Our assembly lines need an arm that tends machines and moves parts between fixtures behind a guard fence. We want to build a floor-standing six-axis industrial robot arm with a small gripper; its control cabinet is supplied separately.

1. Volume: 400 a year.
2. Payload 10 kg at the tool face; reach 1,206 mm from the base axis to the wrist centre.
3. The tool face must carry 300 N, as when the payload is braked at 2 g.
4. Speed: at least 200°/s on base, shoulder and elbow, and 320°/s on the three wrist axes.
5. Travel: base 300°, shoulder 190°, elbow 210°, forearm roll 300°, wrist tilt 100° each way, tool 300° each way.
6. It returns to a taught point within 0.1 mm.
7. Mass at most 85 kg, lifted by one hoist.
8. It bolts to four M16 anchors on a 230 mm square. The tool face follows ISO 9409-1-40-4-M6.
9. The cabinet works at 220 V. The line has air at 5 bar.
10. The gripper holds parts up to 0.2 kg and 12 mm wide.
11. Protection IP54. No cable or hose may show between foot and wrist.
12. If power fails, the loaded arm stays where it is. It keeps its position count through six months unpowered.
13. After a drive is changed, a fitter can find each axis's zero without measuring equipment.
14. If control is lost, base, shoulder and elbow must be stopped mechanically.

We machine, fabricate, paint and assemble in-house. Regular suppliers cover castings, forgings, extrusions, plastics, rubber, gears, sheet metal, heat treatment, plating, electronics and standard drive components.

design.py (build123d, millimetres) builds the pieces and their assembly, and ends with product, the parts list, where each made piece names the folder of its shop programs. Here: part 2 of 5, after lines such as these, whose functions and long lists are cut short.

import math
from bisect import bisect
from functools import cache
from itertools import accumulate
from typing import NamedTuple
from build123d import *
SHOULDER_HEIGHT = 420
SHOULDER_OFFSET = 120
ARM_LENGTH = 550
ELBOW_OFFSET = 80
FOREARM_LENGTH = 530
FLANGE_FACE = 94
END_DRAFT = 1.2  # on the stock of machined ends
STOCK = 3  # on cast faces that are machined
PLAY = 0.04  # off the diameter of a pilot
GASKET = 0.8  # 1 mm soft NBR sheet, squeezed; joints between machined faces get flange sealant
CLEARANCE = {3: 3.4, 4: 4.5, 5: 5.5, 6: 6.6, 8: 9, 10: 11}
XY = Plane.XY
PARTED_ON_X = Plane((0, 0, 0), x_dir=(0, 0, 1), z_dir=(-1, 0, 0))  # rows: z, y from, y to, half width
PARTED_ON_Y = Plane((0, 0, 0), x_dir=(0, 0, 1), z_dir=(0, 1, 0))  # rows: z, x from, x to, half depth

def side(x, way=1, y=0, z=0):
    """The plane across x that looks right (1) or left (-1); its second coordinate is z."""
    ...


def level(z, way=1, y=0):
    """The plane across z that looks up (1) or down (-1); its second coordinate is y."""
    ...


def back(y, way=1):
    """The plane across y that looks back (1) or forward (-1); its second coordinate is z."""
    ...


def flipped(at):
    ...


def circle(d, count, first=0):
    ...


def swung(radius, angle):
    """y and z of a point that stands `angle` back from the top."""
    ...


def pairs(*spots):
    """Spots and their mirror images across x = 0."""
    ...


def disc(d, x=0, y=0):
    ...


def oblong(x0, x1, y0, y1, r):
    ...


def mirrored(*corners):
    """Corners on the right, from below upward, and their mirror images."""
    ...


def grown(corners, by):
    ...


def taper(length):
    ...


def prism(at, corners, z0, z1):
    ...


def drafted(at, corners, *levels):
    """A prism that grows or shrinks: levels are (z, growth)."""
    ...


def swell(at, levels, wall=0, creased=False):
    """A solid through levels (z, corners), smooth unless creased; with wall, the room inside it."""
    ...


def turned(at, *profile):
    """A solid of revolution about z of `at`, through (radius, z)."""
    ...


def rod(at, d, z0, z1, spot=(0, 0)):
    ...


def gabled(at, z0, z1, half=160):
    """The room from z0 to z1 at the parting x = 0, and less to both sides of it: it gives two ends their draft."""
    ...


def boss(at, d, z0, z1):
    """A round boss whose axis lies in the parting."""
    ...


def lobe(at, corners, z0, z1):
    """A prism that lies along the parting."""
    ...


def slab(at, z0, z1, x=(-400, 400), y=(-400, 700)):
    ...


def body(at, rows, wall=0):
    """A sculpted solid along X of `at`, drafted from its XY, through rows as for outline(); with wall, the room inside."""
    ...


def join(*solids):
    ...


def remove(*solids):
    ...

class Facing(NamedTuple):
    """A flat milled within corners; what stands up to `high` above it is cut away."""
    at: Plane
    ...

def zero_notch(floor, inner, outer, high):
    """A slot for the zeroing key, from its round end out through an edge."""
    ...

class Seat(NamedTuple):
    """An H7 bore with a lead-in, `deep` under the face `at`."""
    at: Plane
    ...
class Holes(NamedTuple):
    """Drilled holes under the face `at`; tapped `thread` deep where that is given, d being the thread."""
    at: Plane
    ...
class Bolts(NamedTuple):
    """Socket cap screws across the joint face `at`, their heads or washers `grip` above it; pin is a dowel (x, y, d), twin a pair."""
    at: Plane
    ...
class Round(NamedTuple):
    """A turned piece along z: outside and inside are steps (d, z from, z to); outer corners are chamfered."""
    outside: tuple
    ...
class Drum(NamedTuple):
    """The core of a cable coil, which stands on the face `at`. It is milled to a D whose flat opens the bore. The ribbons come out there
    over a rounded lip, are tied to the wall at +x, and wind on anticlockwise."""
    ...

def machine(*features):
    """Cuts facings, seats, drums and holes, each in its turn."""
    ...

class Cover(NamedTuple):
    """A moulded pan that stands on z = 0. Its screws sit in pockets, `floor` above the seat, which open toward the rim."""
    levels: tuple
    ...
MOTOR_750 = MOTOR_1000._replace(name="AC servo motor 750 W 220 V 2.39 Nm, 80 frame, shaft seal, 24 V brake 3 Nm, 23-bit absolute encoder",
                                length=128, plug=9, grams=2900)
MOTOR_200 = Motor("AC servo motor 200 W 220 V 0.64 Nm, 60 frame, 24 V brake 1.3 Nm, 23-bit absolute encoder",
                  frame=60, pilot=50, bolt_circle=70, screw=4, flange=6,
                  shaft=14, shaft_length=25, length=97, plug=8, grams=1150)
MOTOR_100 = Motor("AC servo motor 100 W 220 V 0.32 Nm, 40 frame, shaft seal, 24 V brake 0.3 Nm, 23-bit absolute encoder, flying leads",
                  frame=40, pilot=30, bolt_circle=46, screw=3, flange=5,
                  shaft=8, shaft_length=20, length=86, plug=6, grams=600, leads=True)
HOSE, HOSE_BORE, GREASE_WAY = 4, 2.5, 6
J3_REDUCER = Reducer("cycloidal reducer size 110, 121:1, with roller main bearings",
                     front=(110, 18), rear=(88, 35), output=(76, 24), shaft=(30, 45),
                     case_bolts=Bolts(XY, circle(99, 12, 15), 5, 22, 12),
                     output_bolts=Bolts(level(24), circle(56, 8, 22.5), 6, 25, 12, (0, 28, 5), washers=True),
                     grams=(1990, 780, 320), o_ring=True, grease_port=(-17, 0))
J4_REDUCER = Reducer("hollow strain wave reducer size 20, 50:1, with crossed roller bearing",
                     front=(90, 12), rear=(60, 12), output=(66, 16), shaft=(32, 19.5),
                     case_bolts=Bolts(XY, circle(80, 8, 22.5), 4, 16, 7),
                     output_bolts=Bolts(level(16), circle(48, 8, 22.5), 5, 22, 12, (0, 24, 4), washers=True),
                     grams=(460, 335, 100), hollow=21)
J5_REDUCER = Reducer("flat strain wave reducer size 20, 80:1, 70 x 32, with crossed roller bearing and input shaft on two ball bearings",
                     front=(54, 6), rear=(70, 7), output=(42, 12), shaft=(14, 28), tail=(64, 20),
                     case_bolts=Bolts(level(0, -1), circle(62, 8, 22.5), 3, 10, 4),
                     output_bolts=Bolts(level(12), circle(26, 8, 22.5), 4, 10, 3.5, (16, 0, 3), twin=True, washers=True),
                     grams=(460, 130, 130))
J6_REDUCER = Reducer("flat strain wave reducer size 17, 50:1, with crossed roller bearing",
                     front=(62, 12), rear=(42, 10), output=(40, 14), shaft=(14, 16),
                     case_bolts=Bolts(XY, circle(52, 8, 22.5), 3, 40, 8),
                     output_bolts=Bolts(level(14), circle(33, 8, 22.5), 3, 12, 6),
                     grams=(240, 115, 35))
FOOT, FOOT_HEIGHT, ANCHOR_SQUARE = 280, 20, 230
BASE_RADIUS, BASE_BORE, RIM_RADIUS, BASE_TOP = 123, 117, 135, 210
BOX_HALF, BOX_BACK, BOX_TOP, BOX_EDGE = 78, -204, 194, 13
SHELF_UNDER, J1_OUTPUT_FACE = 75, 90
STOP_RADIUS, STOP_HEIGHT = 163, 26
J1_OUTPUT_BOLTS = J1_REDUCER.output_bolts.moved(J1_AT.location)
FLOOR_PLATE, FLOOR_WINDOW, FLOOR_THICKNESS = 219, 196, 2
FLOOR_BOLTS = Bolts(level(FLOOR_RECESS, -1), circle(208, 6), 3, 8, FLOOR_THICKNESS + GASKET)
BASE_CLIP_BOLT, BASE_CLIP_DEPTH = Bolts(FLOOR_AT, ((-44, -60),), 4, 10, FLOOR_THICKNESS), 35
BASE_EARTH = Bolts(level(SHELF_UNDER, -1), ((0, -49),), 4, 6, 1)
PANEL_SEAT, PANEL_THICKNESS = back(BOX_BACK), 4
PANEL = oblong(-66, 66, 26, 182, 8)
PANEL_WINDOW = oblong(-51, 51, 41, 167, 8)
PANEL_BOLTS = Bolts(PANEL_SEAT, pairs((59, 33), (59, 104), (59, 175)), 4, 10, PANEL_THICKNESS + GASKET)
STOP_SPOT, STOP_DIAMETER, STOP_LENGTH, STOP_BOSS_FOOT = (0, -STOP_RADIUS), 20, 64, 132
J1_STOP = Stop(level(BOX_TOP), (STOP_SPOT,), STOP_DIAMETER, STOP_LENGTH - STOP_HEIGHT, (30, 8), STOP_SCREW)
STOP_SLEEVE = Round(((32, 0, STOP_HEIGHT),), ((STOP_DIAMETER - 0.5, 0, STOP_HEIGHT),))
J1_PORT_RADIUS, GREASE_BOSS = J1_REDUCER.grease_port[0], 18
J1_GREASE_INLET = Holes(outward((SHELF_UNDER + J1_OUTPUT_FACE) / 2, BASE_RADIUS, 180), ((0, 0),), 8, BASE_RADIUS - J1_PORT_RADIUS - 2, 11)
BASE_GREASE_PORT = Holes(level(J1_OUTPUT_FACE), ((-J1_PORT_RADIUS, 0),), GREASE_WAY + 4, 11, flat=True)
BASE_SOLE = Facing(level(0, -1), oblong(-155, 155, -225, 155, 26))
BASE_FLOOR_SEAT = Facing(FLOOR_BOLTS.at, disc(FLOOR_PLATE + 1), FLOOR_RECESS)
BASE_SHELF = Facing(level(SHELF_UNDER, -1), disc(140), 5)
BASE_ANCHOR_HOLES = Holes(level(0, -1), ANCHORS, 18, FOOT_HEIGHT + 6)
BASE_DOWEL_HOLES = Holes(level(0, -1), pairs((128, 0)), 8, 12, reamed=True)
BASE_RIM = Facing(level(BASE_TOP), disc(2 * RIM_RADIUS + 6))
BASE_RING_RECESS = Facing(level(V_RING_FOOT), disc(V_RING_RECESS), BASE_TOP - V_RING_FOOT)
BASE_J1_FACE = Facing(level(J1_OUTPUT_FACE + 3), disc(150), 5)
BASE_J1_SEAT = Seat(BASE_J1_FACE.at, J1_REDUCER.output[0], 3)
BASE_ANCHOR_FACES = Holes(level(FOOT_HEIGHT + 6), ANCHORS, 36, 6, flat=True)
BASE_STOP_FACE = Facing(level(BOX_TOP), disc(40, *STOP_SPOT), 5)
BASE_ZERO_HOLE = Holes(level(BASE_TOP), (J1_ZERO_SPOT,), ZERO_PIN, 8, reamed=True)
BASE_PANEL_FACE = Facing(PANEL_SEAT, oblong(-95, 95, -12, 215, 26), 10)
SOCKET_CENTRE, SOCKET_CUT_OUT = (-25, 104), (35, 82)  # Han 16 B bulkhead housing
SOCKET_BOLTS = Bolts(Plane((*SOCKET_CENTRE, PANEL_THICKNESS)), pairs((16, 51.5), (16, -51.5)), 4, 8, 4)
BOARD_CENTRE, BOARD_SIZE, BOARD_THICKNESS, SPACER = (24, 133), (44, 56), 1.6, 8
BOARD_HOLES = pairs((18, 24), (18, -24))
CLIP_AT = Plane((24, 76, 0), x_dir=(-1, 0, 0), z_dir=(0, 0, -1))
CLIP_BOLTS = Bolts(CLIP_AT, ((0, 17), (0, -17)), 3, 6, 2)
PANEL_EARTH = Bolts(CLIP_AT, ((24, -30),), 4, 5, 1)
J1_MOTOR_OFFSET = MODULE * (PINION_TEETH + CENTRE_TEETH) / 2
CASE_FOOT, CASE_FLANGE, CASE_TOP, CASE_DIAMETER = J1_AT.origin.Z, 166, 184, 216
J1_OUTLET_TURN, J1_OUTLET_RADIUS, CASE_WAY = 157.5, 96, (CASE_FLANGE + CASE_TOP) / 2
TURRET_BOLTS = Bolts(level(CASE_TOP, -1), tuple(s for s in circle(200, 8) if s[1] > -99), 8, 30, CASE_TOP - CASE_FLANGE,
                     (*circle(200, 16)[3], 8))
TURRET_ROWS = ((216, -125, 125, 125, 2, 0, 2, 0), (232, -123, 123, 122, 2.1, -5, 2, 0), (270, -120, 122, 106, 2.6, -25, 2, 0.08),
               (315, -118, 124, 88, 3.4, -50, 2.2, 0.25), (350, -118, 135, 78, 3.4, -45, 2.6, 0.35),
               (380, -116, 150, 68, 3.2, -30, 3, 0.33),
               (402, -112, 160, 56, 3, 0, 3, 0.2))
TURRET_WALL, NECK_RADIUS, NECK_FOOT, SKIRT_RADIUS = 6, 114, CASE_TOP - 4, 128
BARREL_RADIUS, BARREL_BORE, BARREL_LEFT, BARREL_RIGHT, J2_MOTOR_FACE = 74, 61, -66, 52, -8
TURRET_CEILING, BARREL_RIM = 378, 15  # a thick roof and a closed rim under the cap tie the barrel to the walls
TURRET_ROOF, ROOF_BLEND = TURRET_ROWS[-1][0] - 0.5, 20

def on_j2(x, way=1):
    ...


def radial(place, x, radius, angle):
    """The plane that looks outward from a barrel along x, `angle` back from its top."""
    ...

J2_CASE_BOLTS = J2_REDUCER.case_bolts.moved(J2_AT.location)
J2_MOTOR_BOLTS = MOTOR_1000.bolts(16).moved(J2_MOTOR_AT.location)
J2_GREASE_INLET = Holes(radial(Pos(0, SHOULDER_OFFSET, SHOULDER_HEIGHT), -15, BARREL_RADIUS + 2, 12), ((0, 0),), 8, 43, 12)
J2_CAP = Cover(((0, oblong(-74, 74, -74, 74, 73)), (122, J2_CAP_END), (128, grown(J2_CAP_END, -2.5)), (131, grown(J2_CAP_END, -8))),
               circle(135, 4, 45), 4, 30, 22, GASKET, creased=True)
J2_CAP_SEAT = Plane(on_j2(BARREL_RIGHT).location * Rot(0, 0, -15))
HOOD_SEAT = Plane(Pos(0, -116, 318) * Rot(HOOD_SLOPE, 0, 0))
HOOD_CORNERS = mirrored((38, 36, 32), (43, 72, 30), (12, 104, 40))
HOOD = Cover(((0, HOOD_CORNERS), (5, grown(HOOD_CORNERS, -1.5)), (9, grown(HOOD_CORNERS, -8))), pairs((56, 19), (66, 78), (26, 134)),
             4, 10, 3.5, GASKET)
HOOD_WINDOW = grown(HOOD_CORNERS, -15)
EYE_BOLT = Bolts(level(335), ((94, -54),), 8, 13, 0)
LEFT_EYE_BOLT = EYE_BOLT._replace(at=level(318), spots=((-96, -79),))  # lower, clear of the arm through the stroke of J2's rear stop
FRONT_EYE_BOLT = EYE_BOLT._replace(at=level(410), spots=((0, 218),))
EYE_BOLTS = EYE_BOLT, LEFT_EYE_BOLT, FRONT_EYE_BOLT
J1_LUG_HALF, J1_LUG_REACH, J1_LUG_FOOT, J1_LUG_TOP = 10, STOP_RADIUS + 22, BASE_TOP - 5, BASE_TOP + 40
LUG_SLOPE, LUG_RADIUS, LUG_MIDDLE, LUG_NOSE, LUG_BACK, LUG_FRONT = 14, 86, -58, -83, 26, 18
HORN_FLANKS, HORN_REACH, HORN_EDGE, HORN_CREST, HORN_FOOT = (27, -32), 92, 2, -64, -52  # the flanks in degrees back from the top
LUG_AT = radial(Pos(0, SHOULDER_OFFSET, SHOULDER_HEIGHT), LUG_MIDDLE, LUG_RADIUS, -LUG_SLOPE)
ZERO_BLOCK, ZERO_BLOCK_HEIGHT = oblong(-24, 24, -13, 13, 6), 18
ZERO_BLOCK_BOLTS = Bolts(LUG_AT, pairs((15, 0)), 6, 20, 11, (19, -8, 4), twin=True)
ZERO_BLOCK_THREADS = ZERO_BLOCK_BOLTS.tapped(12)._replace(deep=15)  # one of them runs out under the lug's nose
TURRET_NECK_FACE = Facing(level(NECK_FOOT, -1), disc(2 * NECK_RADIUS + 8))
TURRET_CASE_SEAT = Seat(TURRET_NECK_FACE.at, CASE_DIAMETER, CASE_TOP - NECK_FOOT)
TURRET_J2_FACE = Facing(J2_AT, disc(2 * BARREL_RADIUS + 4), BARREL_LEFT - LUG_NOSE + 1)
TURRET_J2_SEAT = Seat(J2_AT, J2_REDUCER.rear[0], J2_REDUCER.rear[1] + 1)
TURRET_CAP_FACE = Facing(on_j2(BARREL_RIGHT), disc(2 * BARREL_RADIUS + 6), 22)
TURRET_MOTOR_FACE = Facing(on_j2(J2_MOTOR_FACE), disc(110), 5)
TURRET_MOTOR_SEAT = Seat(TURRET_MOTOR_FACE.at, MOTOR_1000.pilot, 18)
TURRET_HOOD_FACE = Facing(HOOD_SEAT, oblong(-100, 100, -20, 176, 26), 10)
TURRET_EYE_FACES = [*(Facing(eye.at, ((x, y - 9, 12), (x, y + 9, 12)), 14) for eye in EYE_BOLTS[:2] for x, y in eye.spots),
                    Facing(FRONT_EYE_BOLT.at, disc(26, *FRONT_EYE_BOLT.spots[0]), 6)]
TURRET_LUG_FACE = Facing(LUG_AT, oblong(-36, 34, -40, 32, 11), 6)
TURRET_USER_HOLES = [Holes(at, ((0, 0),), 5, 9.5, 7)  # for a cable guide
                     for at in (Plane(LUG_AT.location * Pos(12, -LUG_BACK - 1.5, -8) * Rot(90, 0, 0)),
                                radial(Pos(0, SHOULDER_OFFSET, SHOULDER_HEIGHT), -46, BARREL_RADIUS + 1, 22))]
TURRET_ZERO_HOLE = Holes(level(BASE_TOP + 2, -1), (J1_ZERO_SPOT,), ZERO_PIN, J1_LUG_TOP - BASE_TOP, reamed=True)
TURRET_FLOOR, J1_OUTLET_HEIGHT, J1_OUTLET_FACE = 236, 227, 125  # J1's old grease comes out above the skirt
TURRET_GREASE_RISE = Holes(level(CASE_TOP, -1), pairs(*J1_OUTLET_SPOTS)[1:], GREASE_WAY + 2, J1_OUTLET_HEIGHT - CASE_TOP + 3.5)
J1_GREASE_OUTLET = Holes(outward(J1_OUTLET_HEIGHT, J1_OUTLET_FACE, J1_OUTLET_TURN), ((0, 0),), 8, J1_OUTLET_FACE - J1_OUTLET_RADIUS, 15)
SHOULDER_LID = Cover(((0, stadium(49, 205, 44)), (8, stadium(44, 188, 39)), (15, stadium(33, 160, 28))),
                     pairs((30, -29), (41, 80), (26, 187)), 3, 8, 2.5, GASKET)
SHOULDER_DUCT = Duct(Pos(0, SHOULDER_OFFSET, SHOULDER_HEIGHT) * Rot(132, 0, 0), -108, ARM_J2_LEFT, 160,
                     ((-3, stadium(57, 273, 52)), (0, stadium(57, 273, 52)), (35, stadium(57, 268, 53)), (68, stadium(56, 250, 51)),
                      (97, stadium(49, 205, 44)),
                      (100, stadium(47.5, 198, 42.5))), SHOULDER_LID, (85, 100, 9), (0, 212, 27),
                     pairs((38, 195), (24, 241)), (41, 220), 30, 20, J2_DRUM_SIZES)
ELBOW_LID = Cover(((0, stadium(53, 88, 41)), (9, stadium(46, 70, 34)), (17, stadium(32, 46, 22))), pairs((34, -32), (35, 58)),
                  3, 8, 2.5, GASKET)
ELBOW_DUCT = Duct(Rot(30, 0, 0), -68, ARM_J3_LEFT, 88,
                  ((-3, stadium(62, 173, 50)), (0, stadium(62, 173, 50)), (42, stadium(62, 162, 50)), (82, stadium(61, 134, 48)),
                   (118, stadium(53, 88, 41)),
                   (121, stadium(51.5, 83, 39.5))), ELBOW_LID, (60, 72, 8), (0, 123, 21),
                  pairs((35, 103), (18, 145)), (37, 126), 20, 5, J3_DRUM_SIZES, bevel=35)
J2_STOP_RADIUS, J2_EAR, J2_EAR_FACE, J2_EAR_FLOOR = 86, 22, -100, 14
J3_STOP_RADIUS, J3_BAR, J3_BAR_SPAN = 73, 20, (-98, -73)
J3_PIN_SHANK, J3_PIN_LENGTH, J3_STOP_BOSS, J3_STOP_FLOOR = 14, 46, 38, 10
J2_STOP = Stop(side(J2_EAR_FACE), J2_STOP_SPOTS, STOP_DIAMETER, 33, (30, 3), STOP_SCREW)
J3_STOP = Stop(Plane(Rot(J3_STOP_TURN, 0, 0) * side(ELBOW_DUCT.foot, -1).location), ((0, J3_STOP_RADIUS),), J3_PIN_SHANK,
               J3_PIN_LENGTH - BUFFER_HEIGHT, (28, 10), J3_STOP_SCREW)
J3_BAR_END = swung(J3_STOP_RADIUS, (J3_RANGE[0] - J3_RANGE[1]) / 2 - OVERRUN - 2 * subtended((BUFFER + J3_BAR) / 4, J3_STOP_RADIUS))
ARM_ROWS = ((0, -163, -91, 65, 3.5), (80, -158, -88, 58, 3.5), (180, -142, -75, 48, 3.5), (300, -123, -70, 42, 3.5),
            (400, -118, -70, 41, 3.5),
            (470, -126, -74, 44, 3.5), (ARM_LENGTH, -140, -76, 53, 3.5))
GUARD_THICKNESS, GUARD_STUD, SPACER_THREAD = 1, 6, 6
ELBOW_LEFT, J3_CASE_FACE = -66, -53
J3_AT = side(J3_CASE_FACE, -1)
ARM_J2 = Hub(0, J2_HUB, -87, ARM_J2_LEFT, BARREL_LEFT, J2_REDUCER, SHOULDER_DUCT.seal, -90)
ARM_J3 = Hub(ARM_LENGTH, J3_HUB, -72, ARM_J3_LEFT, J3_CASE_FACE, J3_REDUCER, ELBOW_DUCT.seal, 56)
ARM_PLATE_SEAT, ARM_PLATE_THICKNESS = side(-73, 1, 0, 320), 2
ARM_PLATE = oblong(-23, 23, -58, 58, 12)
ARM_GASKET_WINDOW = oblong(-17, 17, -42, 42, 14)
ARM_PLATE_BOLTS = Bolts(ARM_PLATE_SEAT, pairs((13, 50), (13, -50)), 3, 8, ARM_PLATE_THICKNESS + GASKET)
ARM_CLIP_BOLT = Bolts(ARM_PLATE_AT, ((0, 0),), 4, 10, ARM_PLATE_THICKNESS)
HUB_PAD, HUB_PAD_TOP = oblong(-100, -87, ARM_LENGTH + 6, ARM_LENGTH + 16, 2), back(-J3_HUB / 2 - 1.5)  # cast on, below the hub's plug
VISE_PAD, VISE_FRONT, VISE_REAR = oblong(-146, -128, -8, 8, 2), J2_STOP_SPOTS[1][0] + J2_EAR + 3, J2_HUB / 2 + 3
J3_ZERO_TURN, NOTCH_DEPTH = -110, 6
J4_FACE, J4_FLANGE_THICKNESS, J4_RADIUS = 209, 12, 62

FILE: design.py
ELBOW_ROWS = ((-82, -136, -22, 60, 3, -72, 3.5, 0), (-58, -136, 30, 65, 3, -60, 3.2, 0), (-30, -136, 54, 65, 3, -60, 3, 0.05),
              (0, -136, 64, 65, 3, -62, 3, 0.15),
              (50, -136, 50, 65, 3, -70, 3.5, 0.3), (110, -137, 29, 64, 2.8, -78, 5.5, 0.38),
              (170, -141, 27, 62.5, 2.2, -ELBOW_OFFSET, 6, 0.38),
              (J4_FACE + STOCK, -ELBOW_OFFSET - J4_RADIUS, 27, J4_RADIUS, 2, -ELBOW_OFFSET, 6, 0.38))
ELBOW_WALL, J3_BARREL, J3_BORE, ELBOW_RIGHT, J3_MOTOR_FACE = 5, 61, 53, 80, -2
# The boss between J3's reducer and motor runs out into the housing's walls, and lies flat behind the rear seat
J3_BOSS_RADIUS, J3_BOSS_REACH, J3_BOSS_FRONT = 58, 75, 40
J3_BOSS = ((0, 0, J3_BOSS_RADIUS), (0, -J3_BOSS_REACH, 5), (J3_BOSS_REACH, -J3_BOSS_REACH, 5), (J3_BOSS_REACH, J3_BOSS_FRONT, 5))
J3_CASE_BOLTS = J3_REDUCER.case_bolts.moved(J3_AT.location)
J3_MOTOR_AT = side(J3_MOTOR_FACE, -1)
J3_MOTOR_BOLTS = MOTOR_750.bolts(16).moved(J3_MOTOR_AT.location)
J3_GREASE_INLET = Holes(radial(Location(), -10, J3_BARREL + 3, -110), ((0, 0),), 8, J3_BARREL - 30, 13)
J3_CAP = Cover(((0, disc(123)), (36, disc(120)), (42, disc(115)), (47, disc(106)), (72, disc(101)), (76, disc(97)), (78, disc(90))),
               circle(113, 6, 20), 3, 30, 22, GASKET, creased=True)
J3_CAP_SEAT = side(ELBOW_RIGHT)
REAR_SLOPE = 135
REAR_SEAT = Plane(Rot(REAR_SLOPE, 0, 0) * Pos(0, 0, 66))
REAR_CORNERS = mirrored((28, 0, 30), (33, 52, 31), (14, 86, 38))
REAR_TOP = 24
REAR_COVER = Cover(((0, REAR_CORNERS), (10, mirrored((26, 1, 28), (31, 48, 29), (13, 78, 34))),
                    (19, mirrored((22, 3, 24), (25, 39, 25), (11, 58, 26))),
                    (REAR_TOP, mirrored((17, 7, 17), (18, 30, 17), (11, 41, 17)))),
                   pairs((24, -24), (49, -12), (57, 55), (40, 104), (0, 117)), 4, 10, 3, GASKET)
REAR_WINDOW = grown(REAR_CORNERS, -18)
USER_PLATE, USER_WINDOW = oblong(-28, 28, -3, 48, 5), oblong(-17, 17, 8, 37, 5)
USER_PLATE_THICKNESS = 1.5
USER_PLATE_BOLTS = Bolts(level(REAR_TOP), pairs((23, 2), (23, 43)), 3, 10, USER_PLATE_THICKNESS + GASKET)
ELBOW_PAD_TOP, ELBOW_PAD_HALF = back(-139), 36
ELBOW_PADS = ((65, pairs((28, 65))), (118, pairs((28, 118), (0, 118))))  # for the user's brackets
J4_AT = level(J4_FACE, 1, -ELBOW_OFFSET)

# The J4 belt is tensioned through the rear window. To change it or its motor, the six lines are unplugged under the left side cover
# and drawn back, the forearm is unscrewed through its side windows with the wrist left in it, and the whole drive slides out.
# J4 drive, about the J4 axis
BELT_PITCH, J4_BELT_WIDTH, J5_BELT_WIDTH, BELT_BACK, PITCH_LINE = 5, 9, 6, 1.7, 0.57  # HTD 5M
SMALL_TEETH, LARGE_TEETH, J4_CENTRES, J5_CENTRES = 20, 24, 57.4, 175
PULLEY_FLANGE, GROOVE_WIDTH, GROOVE_DEPTH = 1, 3.2, 2.2
PULLEY_LENGTH, J5_PULLEY_LENGTH = (PULLEY_FLANGE + width + 1 for width in (J4_BELT_WIDTH, J5_BELT_WIDTH))
SMALL_TIP, LARGE_TIP = (round(teeth * BELT_PITCH / math.pi - 2 * PITCH_LINE, 1) for teeth in (SMALL_TEETH, LARGE_TEETH))
# The small pulleys are keyed and set in retaining compound; a set screw places each along its shaft.
SMALL_PULLEY, J5_PULLEY = (Round(((36, 0, PULLEY_FLANGE), (SMALL_TIP, PULLEY_FLANGE, length)), ((MOTOR_200.shaft, 0, length),), 0.2)
                           for length in (PULLEY_LENGTH, J5_PULLEY_LENGTH))
PULLEY_SET_SCREW, J5_SET_SCREW = (Holes(back(SMALL_TIP / 2, -1), ((0, (PULLEY_FLANGE + length) / 2),), 4, 9.5, 9.5, True)
                                  for length in (PULLEY_LENGTH, J5_PULLEY_LENGTH))
# The large one sits on the end of the reducer's hollow shaft, and is screwed to it.
PULLEY_RECESS = 2
LARGE_PULLEY = Round(((42, -PULLEY_RECESS, PULLEY_FLANGE), (LARGE_TIP, PULLEY_FLANGE, PULLEY_LENGTH)),
                     ((J4_REDUCER.shaft[0], -PULLEY_RECESS, 0), (J4_REDUCER.hollow, 0, PULLEY_LENGTH)), 0.2)
PULLEY_BOLTS = Bolts(XY, circle(27, 6), 3, 16, PULLEY_LENGTH)
PULLEY_SEAT = level(-J4_REDUCER.shaft[1], -1)
J4_FLANGE = mirrored((0, 0, 57), (22, 88, 13))
J4_WINDOW = mirrored((0, 0, 45), (22, 80, 10))
J4_FLANGE_BOLTS = Bolts(level(-J4_FLANGE_THICKNESS), (*circle(102, 10)[5:], circle(102, 10)[0], *pairs((14, 95.5))), 4, 16, 7)
J4_CASE_BOLTS = J4_REDUCER.case_bolts
POST_LENGTH, MOTOR_PLATE = 27, 4
POST = Round(((10, 0, POST_LENGTH),), ((CLEARANCE[4], 0, POST_LENGTH),), 0.3)
J4_POST_BOLTS = Bolts(level(-J4_FLANGE_THICKNESS, -1), pairs((30, 18), (35, 0)), 4, 40, POST_LENGTH + MOTOR_PLATE)
J4_PLATE_AT = level(-J4_FLANGE_THICKNESS - POST_LENGTH - MOTOR_PLATE)
J4_PLATE = mirrored((10, -10, 8), (35, 0, 7), (22, J4_CENTRES + 22, 8))
J4_MOTOR_AT = Plane(J4_PLATE_AT.location * Pos(0, J4_CENTRES) * Rot(0, 0, 180))
J4_MOTOR_BOLTS = MOTOR_200.bolts(10).moved(J4_MOTOR_AT.location)
J4_BELT_FOOT, SLOT_TRAVEL = PULLEY_SEAT.origin.Z - PULLEY_LENGTH, 2
J4_SLEEVE = Round(((20, -46, J4_REDUCER.output[1] - 3), (40, J4_REDUCER.output[1] - 3, J4_REDUCER.output[1])),
                  ((17, -46, J4_REDUCER.output[1]),), 0.4)  # each round plug passes its bore beside the five other lines

ELBOW_LEFT_FACE = Facing(side(ELBOW_LEFT, -1), disc(2 * J3_BARREL + 6), 6)
ELBOW_CASE_FACE = Facing(J3_AT, disc(J3_REDUCER.front[0] + 1), J3_CASE_FACE - ELBOW_LEFT)
ELBOW_J3_SEAT = Seat(J3_AT, J3_REDUCER.rear[0], J3_REDUCER.rear[1] + 1)
ELBOW_CAP_FACE = Facing(J3_CAP_SEAT, disc(2 * J3_BARREL + 6), 5)
ELBOW_MOTOR_FACE = Facing(side(J3_MOTOR_FACE), disc(105), 5)
ELBOW_MOTOR_SEAT = Seat(ELBOW_MOTOR_FACE.at, MOTOR_750.pilot, 16)
ELBOW_FRONT_FACE = Facing(J4_AT, grown(J4_FLANGE, 12), 6)
ELBOW_J4_RECESS = Facing(J4_AT.offset(-J4_FLANGE_THICKNESS), grown(J4_FLANGE, 0.05), J4_FLANGE_THICKNESS)
ELBOW_REAR_FACE = Facing(REAR_SEAT, oblong(-80, 80, -62, 140, 26), 6)
ELBOW_PAD_FACE = Facing(ELBOW_PAD_TOP, oblong(-48, 48, 50, 134, 11), 3)
ELBOW_PAD_HOLES = Holes(ELBOW_PAD_TOP, sum((spots for _, spots in ELBOW_PADS), ()), 5, 11, 8)
ELBOW_BUFFER_FACE = Facing(J3_STOP.at, disc(J3_STOP_BOSS + 14, *J3_STOP.spots[0]), 5)
ELBOW_J3_NOTCH = zero_notch(Plane(Rot(J3_ZERO_TURN + 90, 0, 0) * side(ELBOW_LEFT + NOTCH_DEPTH, -1).location),
                            (0, J3_BARREL - 9), (0, J3_BARREL + 4), NOTCH_DEPTH + 1)
ELBOW_J4_NOTCH = zero_notch(J4_AT.offset(-NOTCH_DEPTH), (8 - J4_RADIUS, 0), (-J4_RADIUS - 4, 0), NOTCH_DEPTH + 1)

# ================================================================ forearm
FOREARM_ROOT, COVER_START, CHEEK_OUTSIDE, FORK_HALF, CROTCH = J4_FACE + 1, 224, 48, 34, 452
FOREARM_ROWS = ((FOREARM_ROOT - STOCK, -J4_RADIUS, J4_RADIUS, J4_RADIUS, 2), (236, -64, 64, 57, 2.9), (275, -65, 65, 53, 3.6),
                (400, -65, 65, 50, 4),
                (FOREARM_LENGTH, -66, 66, 46, 5), (553, -66, 66, 40, 5), (569, -66, 66, 25, 5), (576, -66, 66, 7, 5))
FOREARM_WALL = 4.5
J4_OUTPUT_BOLTS = J4_REDUCER.output_bolts.moved(Pos(0, 0, J4_FACE))
SIDE_CORNERS = mirrored((21, 251, 24), (0, FOREARM_LENGTH, 43))
SIDE_COVER = Cover(((0, SIDE_CORNERS), (8, grown(SIDE_CORNERS, -2.5)), (13.5, grown(SIDE_CORNERS, -9)), (16, grown(SIDE_CORNERS, -17))),
                   pairs((0, 233), (32, 239), (38.5, 312), (37.5, 388), (37.5, 462), (37.5, 518), (23.5, 561.5)), 3, 10, 3, GASKET,
                   hole=3.8)
# The right cover swells over the J5 reducer and its belt
BELT_CROWN = ((12, mirrored((20, 258, 19), (0, FOREARM_LENGTH, 38))), (23, mirrored((16, 290, 12), (0, FOREARM_LENGTH, 26))),
              (25, mirrored((10, 326, 8), (0, FOREARM_LENGTH, 16))))
BELT_COVER = SIDE_COVER._replace(levels=((0, SIDE_CORNERS), *BELT_CROWN))
SIDE_WINDOW = grown(SIDE_CORNERS, -10)
COVER_SEATS = side(CHEEK_OUTSIDE), side(-CHEEK_OUTSIDE, -1)
FOREARM_PAD_TOP = back(-54)
FOREARM_PADS = ((268,), (311, 326))  # the rows of holes on each
FOREARM_CABLE_HOLE, BACK_FACER = 36, 34  # a disc cutter passes the hole and faces the floor behind it
PLUG_HOLE = 60  # for the driver that reaches the J4 screws
J5_MOTOR_Z, J5_PLATE_FACE = FOREARM_LENGTH - J5_CENTRES, 45
J5_MOTOR_AT = Plane(side(J5_PLATE_FACE, 1, 0, J5_MOTOR_Z).location * Rot(0, 0, 180))
J5_MOTOR_BOLTS = MOTOR_200.bolts(10)
J5_PLATE = mirrored((25, -40, 6), (25, 52, 6), (0, 84, 9))
FOREARM_CLIP_BOLT = Bolts(XY, ((0, 84),), 4, 12, MOTOR_PLATE)  # on the motor plate; its clip holds the lines on the J4 axis
J5_PLATE_BOLTS = Bolts(XY, pairs((25, -38), (25, 50)), 4, 12, MOTOR_PLATE)
J5_AT = side(41, -1, 0, FOREARM_LENGTH)
J5_CASE_BOLTS = J5_REDUCER.case_bolts.moved(J5_AT.location)
J5_BELT_FOOT = J5_AT.origin.X + J5_REDUCER.depth() + 0.5
# 6810: pressed into the cheek; it finds its place on the trunnion, where retaining compound then holds it
J5_BEARING, BEARING_GRIP, BEARING_PLAY, BEARING_FLOAT, BEARING_SUNK = (50, 65, 7), 0.02, 0.03, 0.3, 1
# J5's cable coil stands on edge between the left cover and the floor of a recess in the cheek; a P-clip holds its outer end
COIL_RECESS, COIL_HALF, COIL_FOOT = 3.5, 33.5, 430

COIL_FLOOR = side(COIL_RECESS - CHEEK_OUTSIDE, -1, 0, FOREARM_LENGTH)
P_CLIP_WIDTH, P_CLIP_STRAP, P_CLIP_REACH, P_CLIP_Y, P_CLIP_Z = 8, 1, 15, 26.5, 443
COIL_CLIP_BOLT = Bolts(side(COIL_FLOOR.origin.X, -1, P_CLIP_Y - P_CLIP_REACH, P_CLIP_Z), ((0, 0),), 3, 6, 2 * P_CLIP_STRAP)
# The wrist's two leads and two hoses are coupled to the harness under the left cover. The couplings snap into a holder by their waists,
# on a bridge across the cheek's window: the power lead's at one end, the hoses' unions, the encoder lead's at the other
UNION, COUPLING_LENGTH, COUPLING_WAIST, COUPLING_LIFT = 10, 32, (8, 8), 8
COUPLING_Y, COUPLING_Z, COUPLING_ROW, BRIDGE_HALF = -5, 400, (-20.5, -8.5, 8.5, 20.5), 10
HOLDER_AT = side(-CHEEK_OUTSIDE, -1, COUPLING_Y, COUPLING_Z)
HOLDER_BOLTS = Bolts(HOLDER_AT, ((0, -4.5), (0, 4.5)), 3, 8, 2)
UNION_STOP = 1  # from a union's middle to the end of each hose
COUPLING_PLACES = [Pos(-CHEEK_OUTSIDE - COUPLING_LIFT, COUPLING_Y + y, COUPLING_Z) for y in COUPLING_ROW]

FOREARM_ROOT_FACE = Facing(level(FOREARM_ROOT, -1), disc(2 * J4_RADIUS + 8), 6)
FOREARM_CASE_ROOM = Facing(level(J4_FACE + J4_REDUCER.front[1] + 1, -1), disc(J4_REDUCER.front[0] + 3), 13)
FOREARM_J4_SEAT = Seat(FOREARM_CASE_ROOM.at, J4_REDUCER.output[0], 3)
FOREARM_FLOOR = Facing(J4_OUTPUT_BOLTS.at.offset(J4_OUTPUT_BOLTS.grip), disc(59), 5)
FOREARM_SLEEVE_HOLE = Facing(flipped(FOREARM_FLOOR.at.offset(4)), disc(FOREARM_CABLE_HOLE), J4_OUTPUT_BOLTS.grip + 4)
FOREARM_SIDE_FACES = [Facing(seat, oblong(-72, 72, COVER_START, 600, 11), 18) for seat in COVER_SEATS]
FOREARM_PLATE_RECESS = Facing(J5_MOTOR_AT, oblong(-33, 33, -49, 76, 7), CHEEK_OUTSIDE - J5_PLATE_FACE)
FOREARM_PLATE_THREADS = J5_PLATE_BOLTS.moved(J5_MOTOR_AT.location).tapped(14)
FOREARM_J5_RECESS = Facing(flipped(J5_AT), disc(J5_REDUCER.rear[0] + 1), 7)
FOREARM_J5_SEAT = Seat(flipped(J5_AT), J5_REDUCER.front[0], 8)
FOREARM_COIL_RECESS = Facing(COIL_FLOOR, mirrored((COIL_HALF - 9, COIL_FOOT - FOREARM_LENGTH + 9, 9), (0, 0, COIL_HALF)), COIL_RECESS)
FOREARM_BEARING_SEAT = Seat(COIL_FLOOR, J5_BEARING[1] - BEARING_GRIP, J5_BEARING[2] + BEARING_SUNK)
FOREARM_TRUNNION_HOLE = Facing(side(-FORK_HALF + 1, -1, 0, FOREARM_LENGTH), disc(J5_BEARING[1] - 5), 9)
FOREARM_PAD_FACE = Facing(FOREARM_PAD_TOP, oblong(-40, 40, 260, 336, 11), 4)
FOREARM_PAD_HOLES = Holes(FOREARM_PAD_TOP, pairs(*((20, z) for rows in FOREARM_PADS for z in rows)), 4, 9, 6)
FOREARM_J4_NOTCH = zero_notch(FOREARM_ROOT_FACE.at.offset(-NOTCH_DEPTH), (J4_RADIUS - 6, 0), (J4_RADIUS + 5, 0), NOTCH_DEPTH + 1)
FOREARM_J5_NOTCH = zero_notch(back(41, -1), (-FORK_HALF - 7, FOREARM_LENGTH), (3 - FORK_HALF, FOREARM_LENGTH), NOTCH_DEPTH)

# ================================================================ wrist
WRIST_HALF, WRIST_FRONT, WRIST_WALL, NOSE_DIAMETER, NOSE_FRONT = 32, 50, 6, 62, 70
J5_RANGE = (-120, 120)
WRIST_ROWS = ((-58, -9, 9, 7, 2.4), (-52, -21, 21, 20, 2.6), (-38, -30.5, 30.5, 32, 3), (-18, -31.5, 31.5, 39, 3.4),
              (0, -31.5, 31.5, 41, 3.5), (25, -31.6, 31.6, 38, 3),
              (WRIST_FRONT + STOCK, -32, 32, 32.5, 2.1))
# The J6 motor slides in from the front, with the outlets of its leads in a channel. The mouth is milled;
# behind it the cored room stands 3 clear of the motor.
MOUTH_HALF, MOUTH_DEPTH, POCKET_HALF, CHANNEL_REACH = MOTOR_100.frame / 2 + 1, 18, MOTOR_100.frame / 2 + 3, 28
J5_OUTPUT_BOLTS = J5_REDUCER.output_bolts.moved(side(J5_AT.origin.X, -1).location)
TRUNNION_LENGTH, TRUNNION_COLLAR = CHEEK_OUTSIDE - COIL_RECESS - BEARING_SUNK - WRIST_HALF + BEARING_FLOAT, 1.2
# Beyond its collar the trunnion is the drum of J5's cable coil; its screws go down flutes in the drum's wall
J5_DRUM = Drum(level(TRUNNION_LENGTH + TRUNNION_COLLAR), radius=21, length=15.5, bore=30, lip=11.5, gap=120, pack=(15.5, HOSE))
TRUNNION_TOP = J5_DRUM.end_face().at.origin.Z
TRUNNION_PLAY = 0.3  # the bearing centres it on the J5 axis before its screws are tightened
WRIST_BOSS, TRUNNION_SPIGOT = 54, 36  # the J5 output screws and their washers pass straight through the spigot's seat
TRUNNION = Round(((TRUNNION_SPIGOT - TRUNNION_PLAY, -3, 0), (J5_BEARING[0] - BEARING_PLAY, 0, TRUNNION_LENGTH),
                  (J5_BEARING[0] + 3, TRUNNION_LENGTH, J5_DRUM.at.origin.Z), (J5_BEARING[0], J5_DRUM.at.origin.Z, TRUNNION_TOP)),
                 ((J5_DRUM.bore, -3, TRUNNION_TOP),))
TRUNNION_AT = side(-WRIST_HALF, -1)
TRUNNION_BOLTS = Bolts(XY, circle(42, 4, 45), 3, 16, 10)
J6_MOTOR_TURN = 90
J6_MOTOR_AT = Plane(Pos(0, 0, WRIST_FRONT - 2) * Rot(0, 0, J6_MOTOR_TURN))
J6_MOTOR_BOLTS = MOTOR_100.bolts(10).moved(J6_MOTOR_AT.location)
J6_AT = level(NOSE_FRONT)
J6_CASE_BOLTS = J6_REDUCER.case_bolts.moved(J6_AT.location)
NOSE_BOLTS = J6_CASE_BOLTS._replace(at=level(WRIST_FRONT - 2), grip=J6_CASE_BOLTS.grip + NOSE_FRONT - WRIST_FRONT + 2, pin=(0, 25, 3))
NOSE = Round(((58 - PLAY, WRIST_FRONT - 2, WRIST_FRONT + 0.2), (NOSE_DIAMETER, WRIST_FRONT + 0.2, NOSE_FRONT)),
             ((MOTOR_100.pilot, WRIST_FRONT - 2, NOSE_FRONT - 10.5), (J6_REDUCER.rear[0], NOSE_FRONT - 10.5, NOSE_FRONT)), 0.3)
J6_OUTPUT_BOLTS = J6_REDUCER.output_bolts.moved(J6_AT.location)
J6_OUTPUT_FACE, FLANGE_SPIGOT, FLANGE_RECESS = J6_OUTPUT_BOLTS.at.origin.Z, 20, 6.5
TOOL_FLANGE = Round(((FLANGE_SPIGOT - PLAY, J6_OUTPUT_FACE - 2, J6_OUTPUT_FACE), (50, J6_OUTPUT_FACE, FLANGE_FACE)),
                    ((10, J6_OUTPUT_FACE - 2, FLANGE_FACE - FLANGE_RECESS), (25, FLANGE_FACE - FLANGE_RECESS, FLANGE_FACE)),
                    0.3)  # ISO 9409-1-40-4-M6
TOOL_BOLTS = Bolts(level(FLANGE_FACE), circle(40, 4, 45), 6, 12, 5, (0, 20, 6))
NOSE_NOTCH = zero_notch(level(NOSE_FRONT - NOTCH_DEPTH), (-28.5, 0), (-35, 0), NOTCH_DEPTH + 1)
FLANGE_NOTCH = zero_notch(level(FLANGE_FACE - NOTCH_DEPTH), (-23, 0), (-29, 0), NOTCH_DEPTH + 1)
# The air leaves the wrist by two bulkhead elbows on a pad. A clip holds the hoses to the wrist until they are clear of the fork
AIR_PAD, AIR_PAD_HALF, AIR_PAD_WALL, BULKHEAD_TURN, BULKHEAD_RISE, BULKHEAD_REACH = back(42, -1), 13, 9, 35, 8, 13
BULKHEAD_STOP = 3  # from the elbow's corner to the end of each hose
AIR_OUTLETS = Holes(AIR_PAD, ((23, -6), (23, 6)), 8, AIR_PAD_WALL + 1, AIR_PAD_WALL + 1)
HOSE_CLIP_BOLT, HOSE_SPACING = Bolts(back(37, -1), ((0, 39),), 3, 10, 5), 11

WRIST_FACES = Facing(side(WRIST_HALF), disc(WRIST_BOSS + 6), 5), Facing(TRUNNION_AT, disc(WRIST_BOSS + 6), 5)
WRIST_J5_SEAT = Seat(WRIST_FACES[0].at, J5_REDUCER.output[0], WRIST_HALF - J5_OUTPUT_BOLTS.at.origin.X)
WRIST_TRUNNION_SEAT = Seat(TRUNNION_AT, TRUNNION_SPIGOT, 12)
WRIST_J5_FLOOR = Facing(J5_OUTPUT_BOLTS.at.offset(J5_OUTPUT_BOLTS.grip), disc(TRUNNION_SPIGOT - 0.2), 4)
WRIST_FRONT_FACE = Facing(level(WRIST_FRONT), disc(76), 6)
WRIST_NOSE_SEAT = Seat(WRIST_FRONT_FACE.at, 58, 2)
WRIST_MOUTH = Facing(level(WRIST_FRONT - MOUTH_DEPTH - 1), oblong(-MOUTH_HALF, MOUTH_HALF, -MOUTH_HALF, MOUTH_HALF, 7), MOUTH_DEPTH)
WRIST_CHANNEL = WRIST_MOUTH._replace(corners=oblong(0.5 - CHANNEL_REACH, -12, -6.5, 6.5, 4.5))
WRIST_PAD_FACE = Facing(AIR_PAD, oblong(-40, 40, -AIR_PAD_HALF - 4, AIR_PAD_HALF + 4, 11), 4)
WRIST_CLIP_FACE = Facing(HOSE_CLIP_BOLT.at, oblong(-18, 18, 33, 46, 5.5), 4)
WRIST_NOTCH = zero_notch(AIR_PAD.offset(-4), (-24, 0), (-WRIST_HALF - 3, 0), 5)

# ================================================================ gripper
STALK_TOP, GRIPPER_LENGTH, GUIDE_HEIGHT, JAW_STROKE = 126, 40, 9, 4
STALK_FOOT, STALK_WAIST, STALK_HEAD = FLANGE_FACE + TOOL_BOLTS.grip, 17, 6
STALK_SPIGOT_PLAY = 0.3  # the dowels place the gripper, so its recess is clear of the spigot
STALK = Round(((25 - PLAY, FLANGE_FACE - 4, FLANGE_FACE), (54, FLANGE_FACE, STALK_FOOT), (35, STALK_FOOT, STALK_TOP),
               (12 - STALK_SPIGOT_PLAY, STALK_TOP, STALK_TOP + 2)),
              ((11, FLANGE_FACE - 4, STALK_TOP - 10), (CLEARANCE[6], STALK_TOP - 10, STALK_TOP + 2)), 0.4)
STALK_HEAD_CORNERS = oblong(-16, 16, -9, 9, 6)  # flush under the gripper, where two dowels clock it and carry J6's torque
GRIPPER_BOLT = Bolts(level(STALK_TOP, -1), ((0, 0),), 6, 20, 10, (12, 0, 3), twin=True)
GRIPPER_PORTS = Holes(back(10, -1), ((0, STALK_TOP + 10), (0, STALK_TOP + 30)), 5, 5, 5, True)  # open and close
FITTING_LENGTH = 14
JAW_AT = Pos(7, 0, STALK_TOP + GRIPPER_LENGTH + GUIDE_HEIGHT)
FINGER_THICKNESS, FINGER_WIDTH, FINGER_LENGTH, JAW_THICKNESS = 4, 8, 32, 5
FINGER_BOLTS = Bolts(side(JAW_THICKNESS / 2), ((0, 3.5), (0, 10)), 3, 8, FINGER_THICKNESS)


# ================================================================ flat pieces
class Plate(NamedTuple):
    """Cut from sheet, on z = 0: its outline and openings are corners, its threads are drilled afterwards."""
    outline: tuple
    thickness: float
    openings: tuple
    threads: tuple = ()


def holes_for(screws, travel=0):
    """Clearance holes, or slots along y."""
    r = CLEARANCE[screws.size] / 2
    return tuple(((x, y - travel, r), (x, y + travel, r)) if travel else ((x, y, r),) for x, y in screws.spots)


def through(thickness, size, spots, centre=(0, 0)):
    return Holes(level(thickness), tuple((x + centre[0], y + centre[1]) for x, y in spots), size, thickness, thickness)


def gasket(outline, window, screws):
    return Plate(outline, 1, (window, *holes_for(screws)))


SOCKET_WINDOW = oblong(*(c + way * size / 2 for c, size in zip(SOCKET_CENTRE, SOCKET_CUT_OUT) for way in (-1, 1)), 3)
CONNECTOR_PANEL = Plate(PANEL, PANEL_THICKNESS, (SOCKET_WINDOW, *holes_for(PANEL_BOLTS)),
                        (through(PANEL_THICKNESS, 4, SOCKET_BOLTS.spots, SOCKET_CENTRE),
                         through(PANEL_THICKNESS, 3, BOARD_HOLES, BOARD_CENTRE),
                         through(PANEL_THICKNESS, 3, CLIP_BOLTS.spots, tuple(CLIP_AT.origin)),
                         through(PANEL_THICKNESS, 4, [tuple(p.position)[:2] for p in PANEL_EARTH.places()])))
FLOOR = Plate(disc(FLOOR_PLATE), FLOOR_THICKNESS, holes_for(FLOOR_BOLTS) + holes_for(BASE_CLIP_BOLT))
ARM_LID = Plate(ARM_PLATE, ARM_PLATE_THICKNESS, holes_for(ARM_PLATE_BOLTS) + holes_for(ARM_CLIP_BOLT))
J2_GUARD, J3_GUARD = (Plate(grown(hub.floor().corners, -0.5), GUARD_THICKNESS, holes_for(hub.guard_bolt())) for hub in (ARM_J2, ARM_J3))
USER_BLANK = Plate(USER_PLATE, USER_PLATE_THICKNESS, holes_for(USER_PLATE_BOLTS))
J4_MOTOR_PLATE = Plate(J4_PLATE, MOTOR_PLATE, (disc(MOTOR_200.pilot + 0.4, 0, J4_CENTRES),
                                               ((0, -SLOT_TRAVEL, 11), (0, SLOT_TRAVEL, 11)), *holes_for(J4_POST_BOLTS, SLOT_TRAVEL)),
                       (through(MOTOR_PLATE, 4, J4_MOTOR_BOLTS.spots, (0, J4_CENTRES)),))
J5_MOTOR_PLATE = Plate(J5_PLATE, MOTOR_PLATE, (disc(MOTOR_200.pilot + 0.4), *holes_for(J5_PLATE_BOLTS, SLOT_TRAVEL),
                                               *holes_for(FOREARM_CLIP_BOLT)),
                       (through(MOTOR_PLATE, 4, J5_MOTOR_BOLTS.spots),))
PANEL_GASKET = gasket(PANEL, PANEL_WINDOW, PANEL_BOLTS)
HOOD_GASKET = gasket(HOOD_CORNERS, HOOD_WINDOW, HOOD)
REAR_GASKET = gasket(REAR_CORNERS, REAR_WINDOW, REAR_COVER)
SIDE_GASKET = gasket(SIDE_CORNERS, SIDE_WINDOW, SIDE_COVER)
FLOOR_GASKET = gasket(disc(FLOOR_PLATE), disc(FLOOR_WINDOW), FLOOR_BOLTS)
J2_GASKET = gasket(disc(2 * BARREL_RADIUS), disc(2 * BARREL_BORE), J2_CAP)
J3_GASKET = gasket(J3_CAP.levels[0][1], disc(2 * J3_BORE), J3_CAP)
SHOULDER_GASKET = gasket(SHOULDER_LID.levels[0][1], SHOULDER_DUCT.lid_window(), SHOULDER_LID)
ELBOW_GASKET = gasket(ELBOW_LID.levels[0][1], ELBOW_DUCT.lid_window(), ELBOW_LID)
ARM_GASKET = gasket(ARM_PLATE, ARM_GASKET_WINDOW, ARM_PLATE_BOLTS)
USER_GASKET = gasket(USER_PLATE, USER_WINDOW, USER_PLATE_BOLTS)


# ================================================================ castings
# The foundry supplies them solution-treated and aged (T6).
# Each has a skin (with its machining stock) and a room (the core, with its prints)
PRINT = 25


@cache
def base_skin():
    half = FOOT / 2 - 20
    with BuildPart() as skin:
        join(prism(XY, mirrored((0, -half - 2, 20), (half, 2 - half, 20), (half, half - 2, 20), (0, half + 2, 20)), -10, 30))
        add(gabled(XY, -15, FOOT_HEIGHT + 5), mode=Mode.INTERSECT)
        join(turned(XY, (0, 0), (BASE_RADIUS + 5, 0), (BASE_RADIUS + 5, 26), (BASE_RADIUS, 33), (BASE_RADIUS, BASE_TOP - 24),
                    (RIM_RADIUS, BASE_TOP - 14),
                    (RIM_RADIUS, BASE_TOP + 6), (0, BASE_TOP + 6)))
        chamfer_start = BOX_HALF - BOX_EDGE + 4
        join(drafted(side(0), oblong(BOX_BACK - 5, -60, -25, BOX_TOP + 2, 16), (-BOX_HALF, -BOX_EDGE),
                     (-chamfer_start, -taper(chamfer_start)), (0, 0),
                     (chamfer_start, -taper(chamfer_start)), (BOX_HALF, -BOX_EDGE)))
        add(gabled(XY, -5, BASE_TOP + 5), mode=Mode.INTERSECT)
    return skin.part


@cache
def base_room():
    under, over = SHELF_UNDER - 2, J1_OUTPUT_FACE + 5
    with BuildPart() as room:
        join(prism(back(BOX_BACK + 13, -1), oblong(-BOX_HALF + 8, BOX_HALF - 8, 10, BOX_TOP - 10, 12), 0, 107))
        remove(rod(XY, 2 * BASE_RADIUS, under - 1, BASE_TOP), rod(XY, FLOOR_PLATE + 10, 0, 19),
               prism(XY, ((*STOP_SPOT, 19), (0, -BASE_BORE, 15)), STOP_BOSS_FOOT, BOX_TOP))
        join(turned(XY, (0, -PRINT - 10), (FLOOR_WINDOW / 2, -PRINT - 6), (FLOOR_WINDOW / 2, 18), (BASE_BORE - 2, 22),
                    (BASE_BORE - 2, under - 5), (BASE_BORE - 7, under + 5), (72, under + 5), (66, under),
                    (40, under), (40, over), (76, over), (82, over - 8), (BASE_BORE - 5, over - 8), (BASE_BORE, over - 3),
                    (BASE_BORE, BASE_TOP + PRINT), (0, BASE_TOP + PRINT + 4)))
        join(prism(PANEL_SEAT, PANEL_WINDOW, -17, PRINT))
        remove(rod(J1_GREASE_INLET.at, GREASE_BOSS, -J1_GREASE_INLET.deep, 0))
    return room.part


def make_base():
    with BuildPart() as base:
        join(base_skin())
        remove(base_room())
        machine(BASE_SOLE, BASE_FLOOR_SEAT, BASE_SHELF, BASE_ANCHOR_HOLES, BASE_DOWEL_HOLES, FLOOR_BOLTS.tapped(), BASE_EARTH.tapped())
        machine(BASE_RIM, BASE_RING_RECESS, BASE_J1_FACE, BASE_J1_SEAT, J1_OUTPUT_BOLTS.cleared(), J1_OUTPUT_BOLTS.pin_slot(),
                BASE_ANCHOR_FACES, BASE_STOP_FACE, *J1_STOP.mouths(), *J1_STOP.sockets(), J1_STOP.bolts().tapped(), BASE_ZERO_HOLE)
        machine(BASE_PANEL_FACE, PANEL_BOLTS.tapped(), BASE_GREASE_PORT, J1_GREASE_INLET)
    return base.part


def rib(corners, half):
    """It stands across the parting x = 0, and narrows both ways."""
    return drafted(side(0), corners, (-half, -taper(half)), (0, 0), (half, -taper(half)))


def duct_pad(duct, inward):
    """The pad that a duct's foot stands on."""
    return duct.place * drafted(side(duct.foot, -1), duct.foot_corners(), (-inward, taper(inward)), (STOCK, 0))


def duct_port(duct, inward):
    return duct.place * drafted(side(duct.foot, -1), (duct.port,), (-inward, 2), (PRINT, 0))


def horn(reach):
    """The sector between the flanks of J2's stop, about that axis."""
    rear, front = HORN_FLANKS
    return ((0, 0, HORN_EDGE), *((*swung(reach - HORN_EDGE, angle), HORN_EDGE) for angle in (front, (front + rear) / 2, rear)))

def roof_blend(left, right):
    """Rounds the corner between roof and barrel, which J1's torque opens and closes. It follows the draft of both."""
    levels = []
    for x, radius in ((left, BARREL_RADIUS), (0, BARREL_RADIUS + 2), (right, BARREL_RADIUS)):
        z = TURRET_ROOF - abs(x) * math.tan(math.radians(END_DRAFT)) + ROOF_BLEND
        y = SHOULDER_OFFSET - math.sqrt((radius + ROOF_BLEND) ** 2 - (SHOULDER_HEIGHT - z) ** 2)
        levels.append((x, grown(disc(2 * ROOF_BLEND, y, z), 0.1)))
    corner = slab(side(0), -TURRET_ROWS[-1][3], BARREL_RIGHT, (y - 1, SHOULDER_OFFSET), (TURRET_CEILING, z + 1))
    return corner.cut(swell(side(0), levels, creased=True))


@cache
def turret_skin():
    left, right = BARREL_LEFT - STOCK, BARREL_RIGHT + STOCK
    with BuildPart() as skin:
        join(body(PARTED_ON_X, TURRET_ROWS))
        remove(drafted(Plane(HOOD_SEAT.location * side(0).location), oblong(-60, 172, 5.5, 160, 10), (-120, taper(120)),
                       (0, 0), (120, taper(120))))
        join(turned(XY, (0, NECK_FOOT - 6), (NECK_RADIUS, NECK_FOOT - 6), (NECK_RADIUS, BASE_TOP + 1), (SKIRT_RADIUS, BASE_TOP + 4.5),
                    (SKIRT_RADIUS, BASE_TOP + 11), (NECK_RADIUS, BASE_TOP + 18), (0, BASE_TOP + 18)))
        add(gabled(XY, NECK_FOOT - 4.5, TURRET_ROOF), mode=Mode.INTERSECT)
        join(turned(on_j2(0), (0, left), (BARREL_RADIUS, left), (BARREL_RADIUS + 2, 0), (BARREL_RADIUS, right), (0, right)))
        join(roof_blend(left, right), duct_pad(SHOULDER_DUCT, 100))
        # the J1 stop lug: its buttress above the sleeve, its web and its nose
        under, heel = BOX_TOP + STOP_HEIGHT + 2, STOP_RADIUS - STOP_SLEEVE.outside[0][0] / 2 - 6
        join(swell(side(0), [(x, oblong(100, reach, under + taper(x), J1_LUG_TOP - taper(x), 4))
                             for x, reach in ((-45, 111), (-J1_LUG_HALF, J1_LUG_REACH - 2), (0, J1_LUG_REACH - 1),
                                              (J1_LUG_HALF, J1_LUG_REACH - 2), (45, 111))], creased=True))
        join(rib(oblong(100, heel, BASE_TOP + 3, under + 10, 3), 22),
             rib(oblong(RIM_RADIUS + 4, J1_LUG_REACH, J1_LUG_FOOT, under + 14, 4), J1_LUG_HALF))
        # the lifting bosses
        for eye, reach in ((EYE_BOLT, 107), (LEFT_EYE_BOLT, -107)):
            y, z = eye.spots[0][1], eye.at.origin.Z
            join(drafted(side(0), oblong(y - 17, y + 17, z - 45, z + 6, 8), (0, 0), (reach, -taper(reach))))
        y, z = FRONT_EYE_BOLT.spots[0][1], FRONT_EYE_BOLT.at.origin.Z
        join(rib(((y - 46, z - 38, 6), (y + 6, z - 21, 6), (y + 6, z - 3, 6), (y - 36, z - 3, 6)), 12))
        # the lug that carries the zero block and stops J2
        lug, length = Plane(LUG_AT.location * side(0).location), ZERO_BLOCK[1][0] + ZERO_BLOCK[1][2] + LUG_MIDDLE - LUG_NOSE
        join(drafted(lug, oblong(-LUG_BACK, LUG_FRONT, -28, 2, 2), (LUG_NOSE - LUG_MIDDLE, 0),
                     (LUG_NOSE - LUG_MIDDLE + length, taper(length))))
        join(swell(on_j2(0), ((LUG_NOSE, horn(HORN_REACH)), (HORN_CREST, grown(horn(HORN_REACH), taper(HORN_CREST - LUG_NOSE))),
                              (HORN_FOOT, horn(BARREL_RADIUS))), creased=True))
    return skin.part


@cache
def turret_room():
    floor = CASE_TOP + 18
    with BuildPart() as room:
        join(body(PARTED_ON_X, TURRET_ROWS, TURRET_WALL))
        remove(slab(HOOD_SEAT, -12, 200), slab(XY, 200, TURRET_FLOOR), slab(XY, TURRET_CEILING, SHOULDER_HEIGHT))
        remove(*(rod(on_j2(0), 2 * BARREL_RADIUS - 2, *ends) for ends in ((-100, J2_MOTOR_FACE + STOCK), (BARREL_RIGHT - BARREL_RIM, 100))))
        remove(SHOULDER_DUCT.place * prism(side(SHOULDER_DUCT.foot, -1), grown(SHOULDER_DUCT.foot_corners(), 10), -17, 30))
        remove(*(rod(eye.at, 22, -26, 10, eye.spots[0]) for eye in EYE_BOLTS[:2]))
        join(turned(XY, (0, NECK_FOOT - PRINT - 3), (88, NECK_FOOT - PRINT), (88, floor), (NECK_RADIUS - 7, floor + 3),
                    (NECK_RADIUS - 7, floor + 8), (NECK_RADIUS - 14, floor + 14), (NECK_RADIUS - 14, 240), (0, 240)))
        remove(Rot(0, 0, J1_OUTLET_TURN) * prism(XY, ((J1_OUTLET_RADIUS, 0, GREASE_BOSS / 2), (NECK_RADIUS, 0, GREASE_BOSS / 2)),
                                                 CASE_TOP - 1, TURRET_FLOOR))
        join(prism(level(0, 1, -J1_MOTOR_OFFSET), oblong(-43, 43, -43, 43, 14), NECK_FOOT - PRINT + 5, 245))
        # behind the J1 motor the skirt is cored out to an even ring
        behind = slab(XY, floor, 245, (-40, 40), (-NECK_RADIUS, -J1_MOTOR_OFFSET))
        join(rod(XY, 2 * (NECK_RADIUS - 7), floor + 5, 240).intersect(behind).solids()[0])
        join(prism(HOOD_SEAT, HOOD_WINDOW, -16, PRINT))
        bore, pilot = TURRET_MOTOR_SEAT.d / 2 - STOCK, TURRET_J2_SEAT.d / 2 - STOCK
        floor = BARREL_LEFT + TURRET_J2_SEAT.deep - STOCK
        join(turned(on_j2(0), (0, BARREL_LEFT - PRINT), (pilot - 2, BARREL_LEFT - PRINT), (pilot, floor), (bore, floor),
                    (bore, J2_MOTOR_FACE + 2),
                    (BARREL_BORE - 2, J2_MOTOR_FACE + 2), (BARREL_BORE, J2_MOTOR_FACE + 5), (BARREL_BORE, BARREL_RIGHT - BARREL_RIM),
                    (BARREL_BORE - 1, BARREL_RIGHT + PRINT), (0, BARREL_RIGHT + PRINT)))
        join(duct_port(SHOULDER_DUCT, 45))
    return room.part


def make_turret():
    with BuildPart() as turret:
        join(turret_skin())
        remove(turret_room())
        machine(TURRET_NECK_FACE, TURRET_CASE_SEAT, TURRET_BOLTS.tapped(21), TURRET_BOLTS.pin_hole(), TURRET_ZERO_HOLE)
        machine(TURRET_J2_FACE, TURRET_J2_SEAT, J2_CASE_BOLTS.tapped(), SHOULDER_DUCT.pad_face(), *SHOULDER_DUCT.pad_holes())
        machine(TURRET_CAP_FACE, TURRET_MOTOR_FACE, TURRET_MOTOR_SEAT, J2_MOTOR_BOLTS.tapped(), J2_CAP.bolts(J2_CAP_SEAT).tapped())
        machine(TURRET_HOOD_FACE, HOOD.bolts(HOOD_SEAT).tapped(), *TURRET_EYE_FACES, *(eye.tapped() for eye in EYE_BOLTS))
        machine(TURRET_LUG_FACE, ZERO_BLOCK_THREADS, ZERO_BLOCK_BOLTS.pin_hole(), J2_GREASE_INLET, *TURRET_USER_HOLES)
        machine(TURRET_GREASE_RISE, J1_GREASE_OUTLET)
    return turret.part


@cache
def arm_skin():
    with BuildPart() as skin:
        join(body(PARTED_ON_Y, ARM_ROWS))
        join(*(boss(side(0, 1, 0, hub.z), hub.d, hub.left - 3.5, hub.right + 3.5) for hub in (ARM_J2, ARM_J3)))
        (y, z), front = J2_STOP.spots
        ears = (y, z, J2_EAR), (0, z - taper(y), J2_EAR), (*front, J2_EAR), (0, 0, 2 * J2_EAR)
        join(lobe(J2_STOP.at, ears, -J2_STOP.deep - J2_EAR_FLOOR, 0))
        join(drafted(back(0), VISE_PAD, (-VISE_FRONT, 0), (0, taper(VISE_FRONT)), (VISE_REAR, 0)),
             drafted(HUB_PAD_TOP, HUB_PAD, (-6, taper(6)), (0, 0)))
        y, z, r = *J3_BAR_END, J3_BAR / 2
        join(lobe(side(0, 1, 0, ARM_LENGTH), ((-y, z, r), (0, z - taper(y), r), (y, z, r), (0, z + taper(y), r)), *J3_BAR_SPAN))
    return skin.part
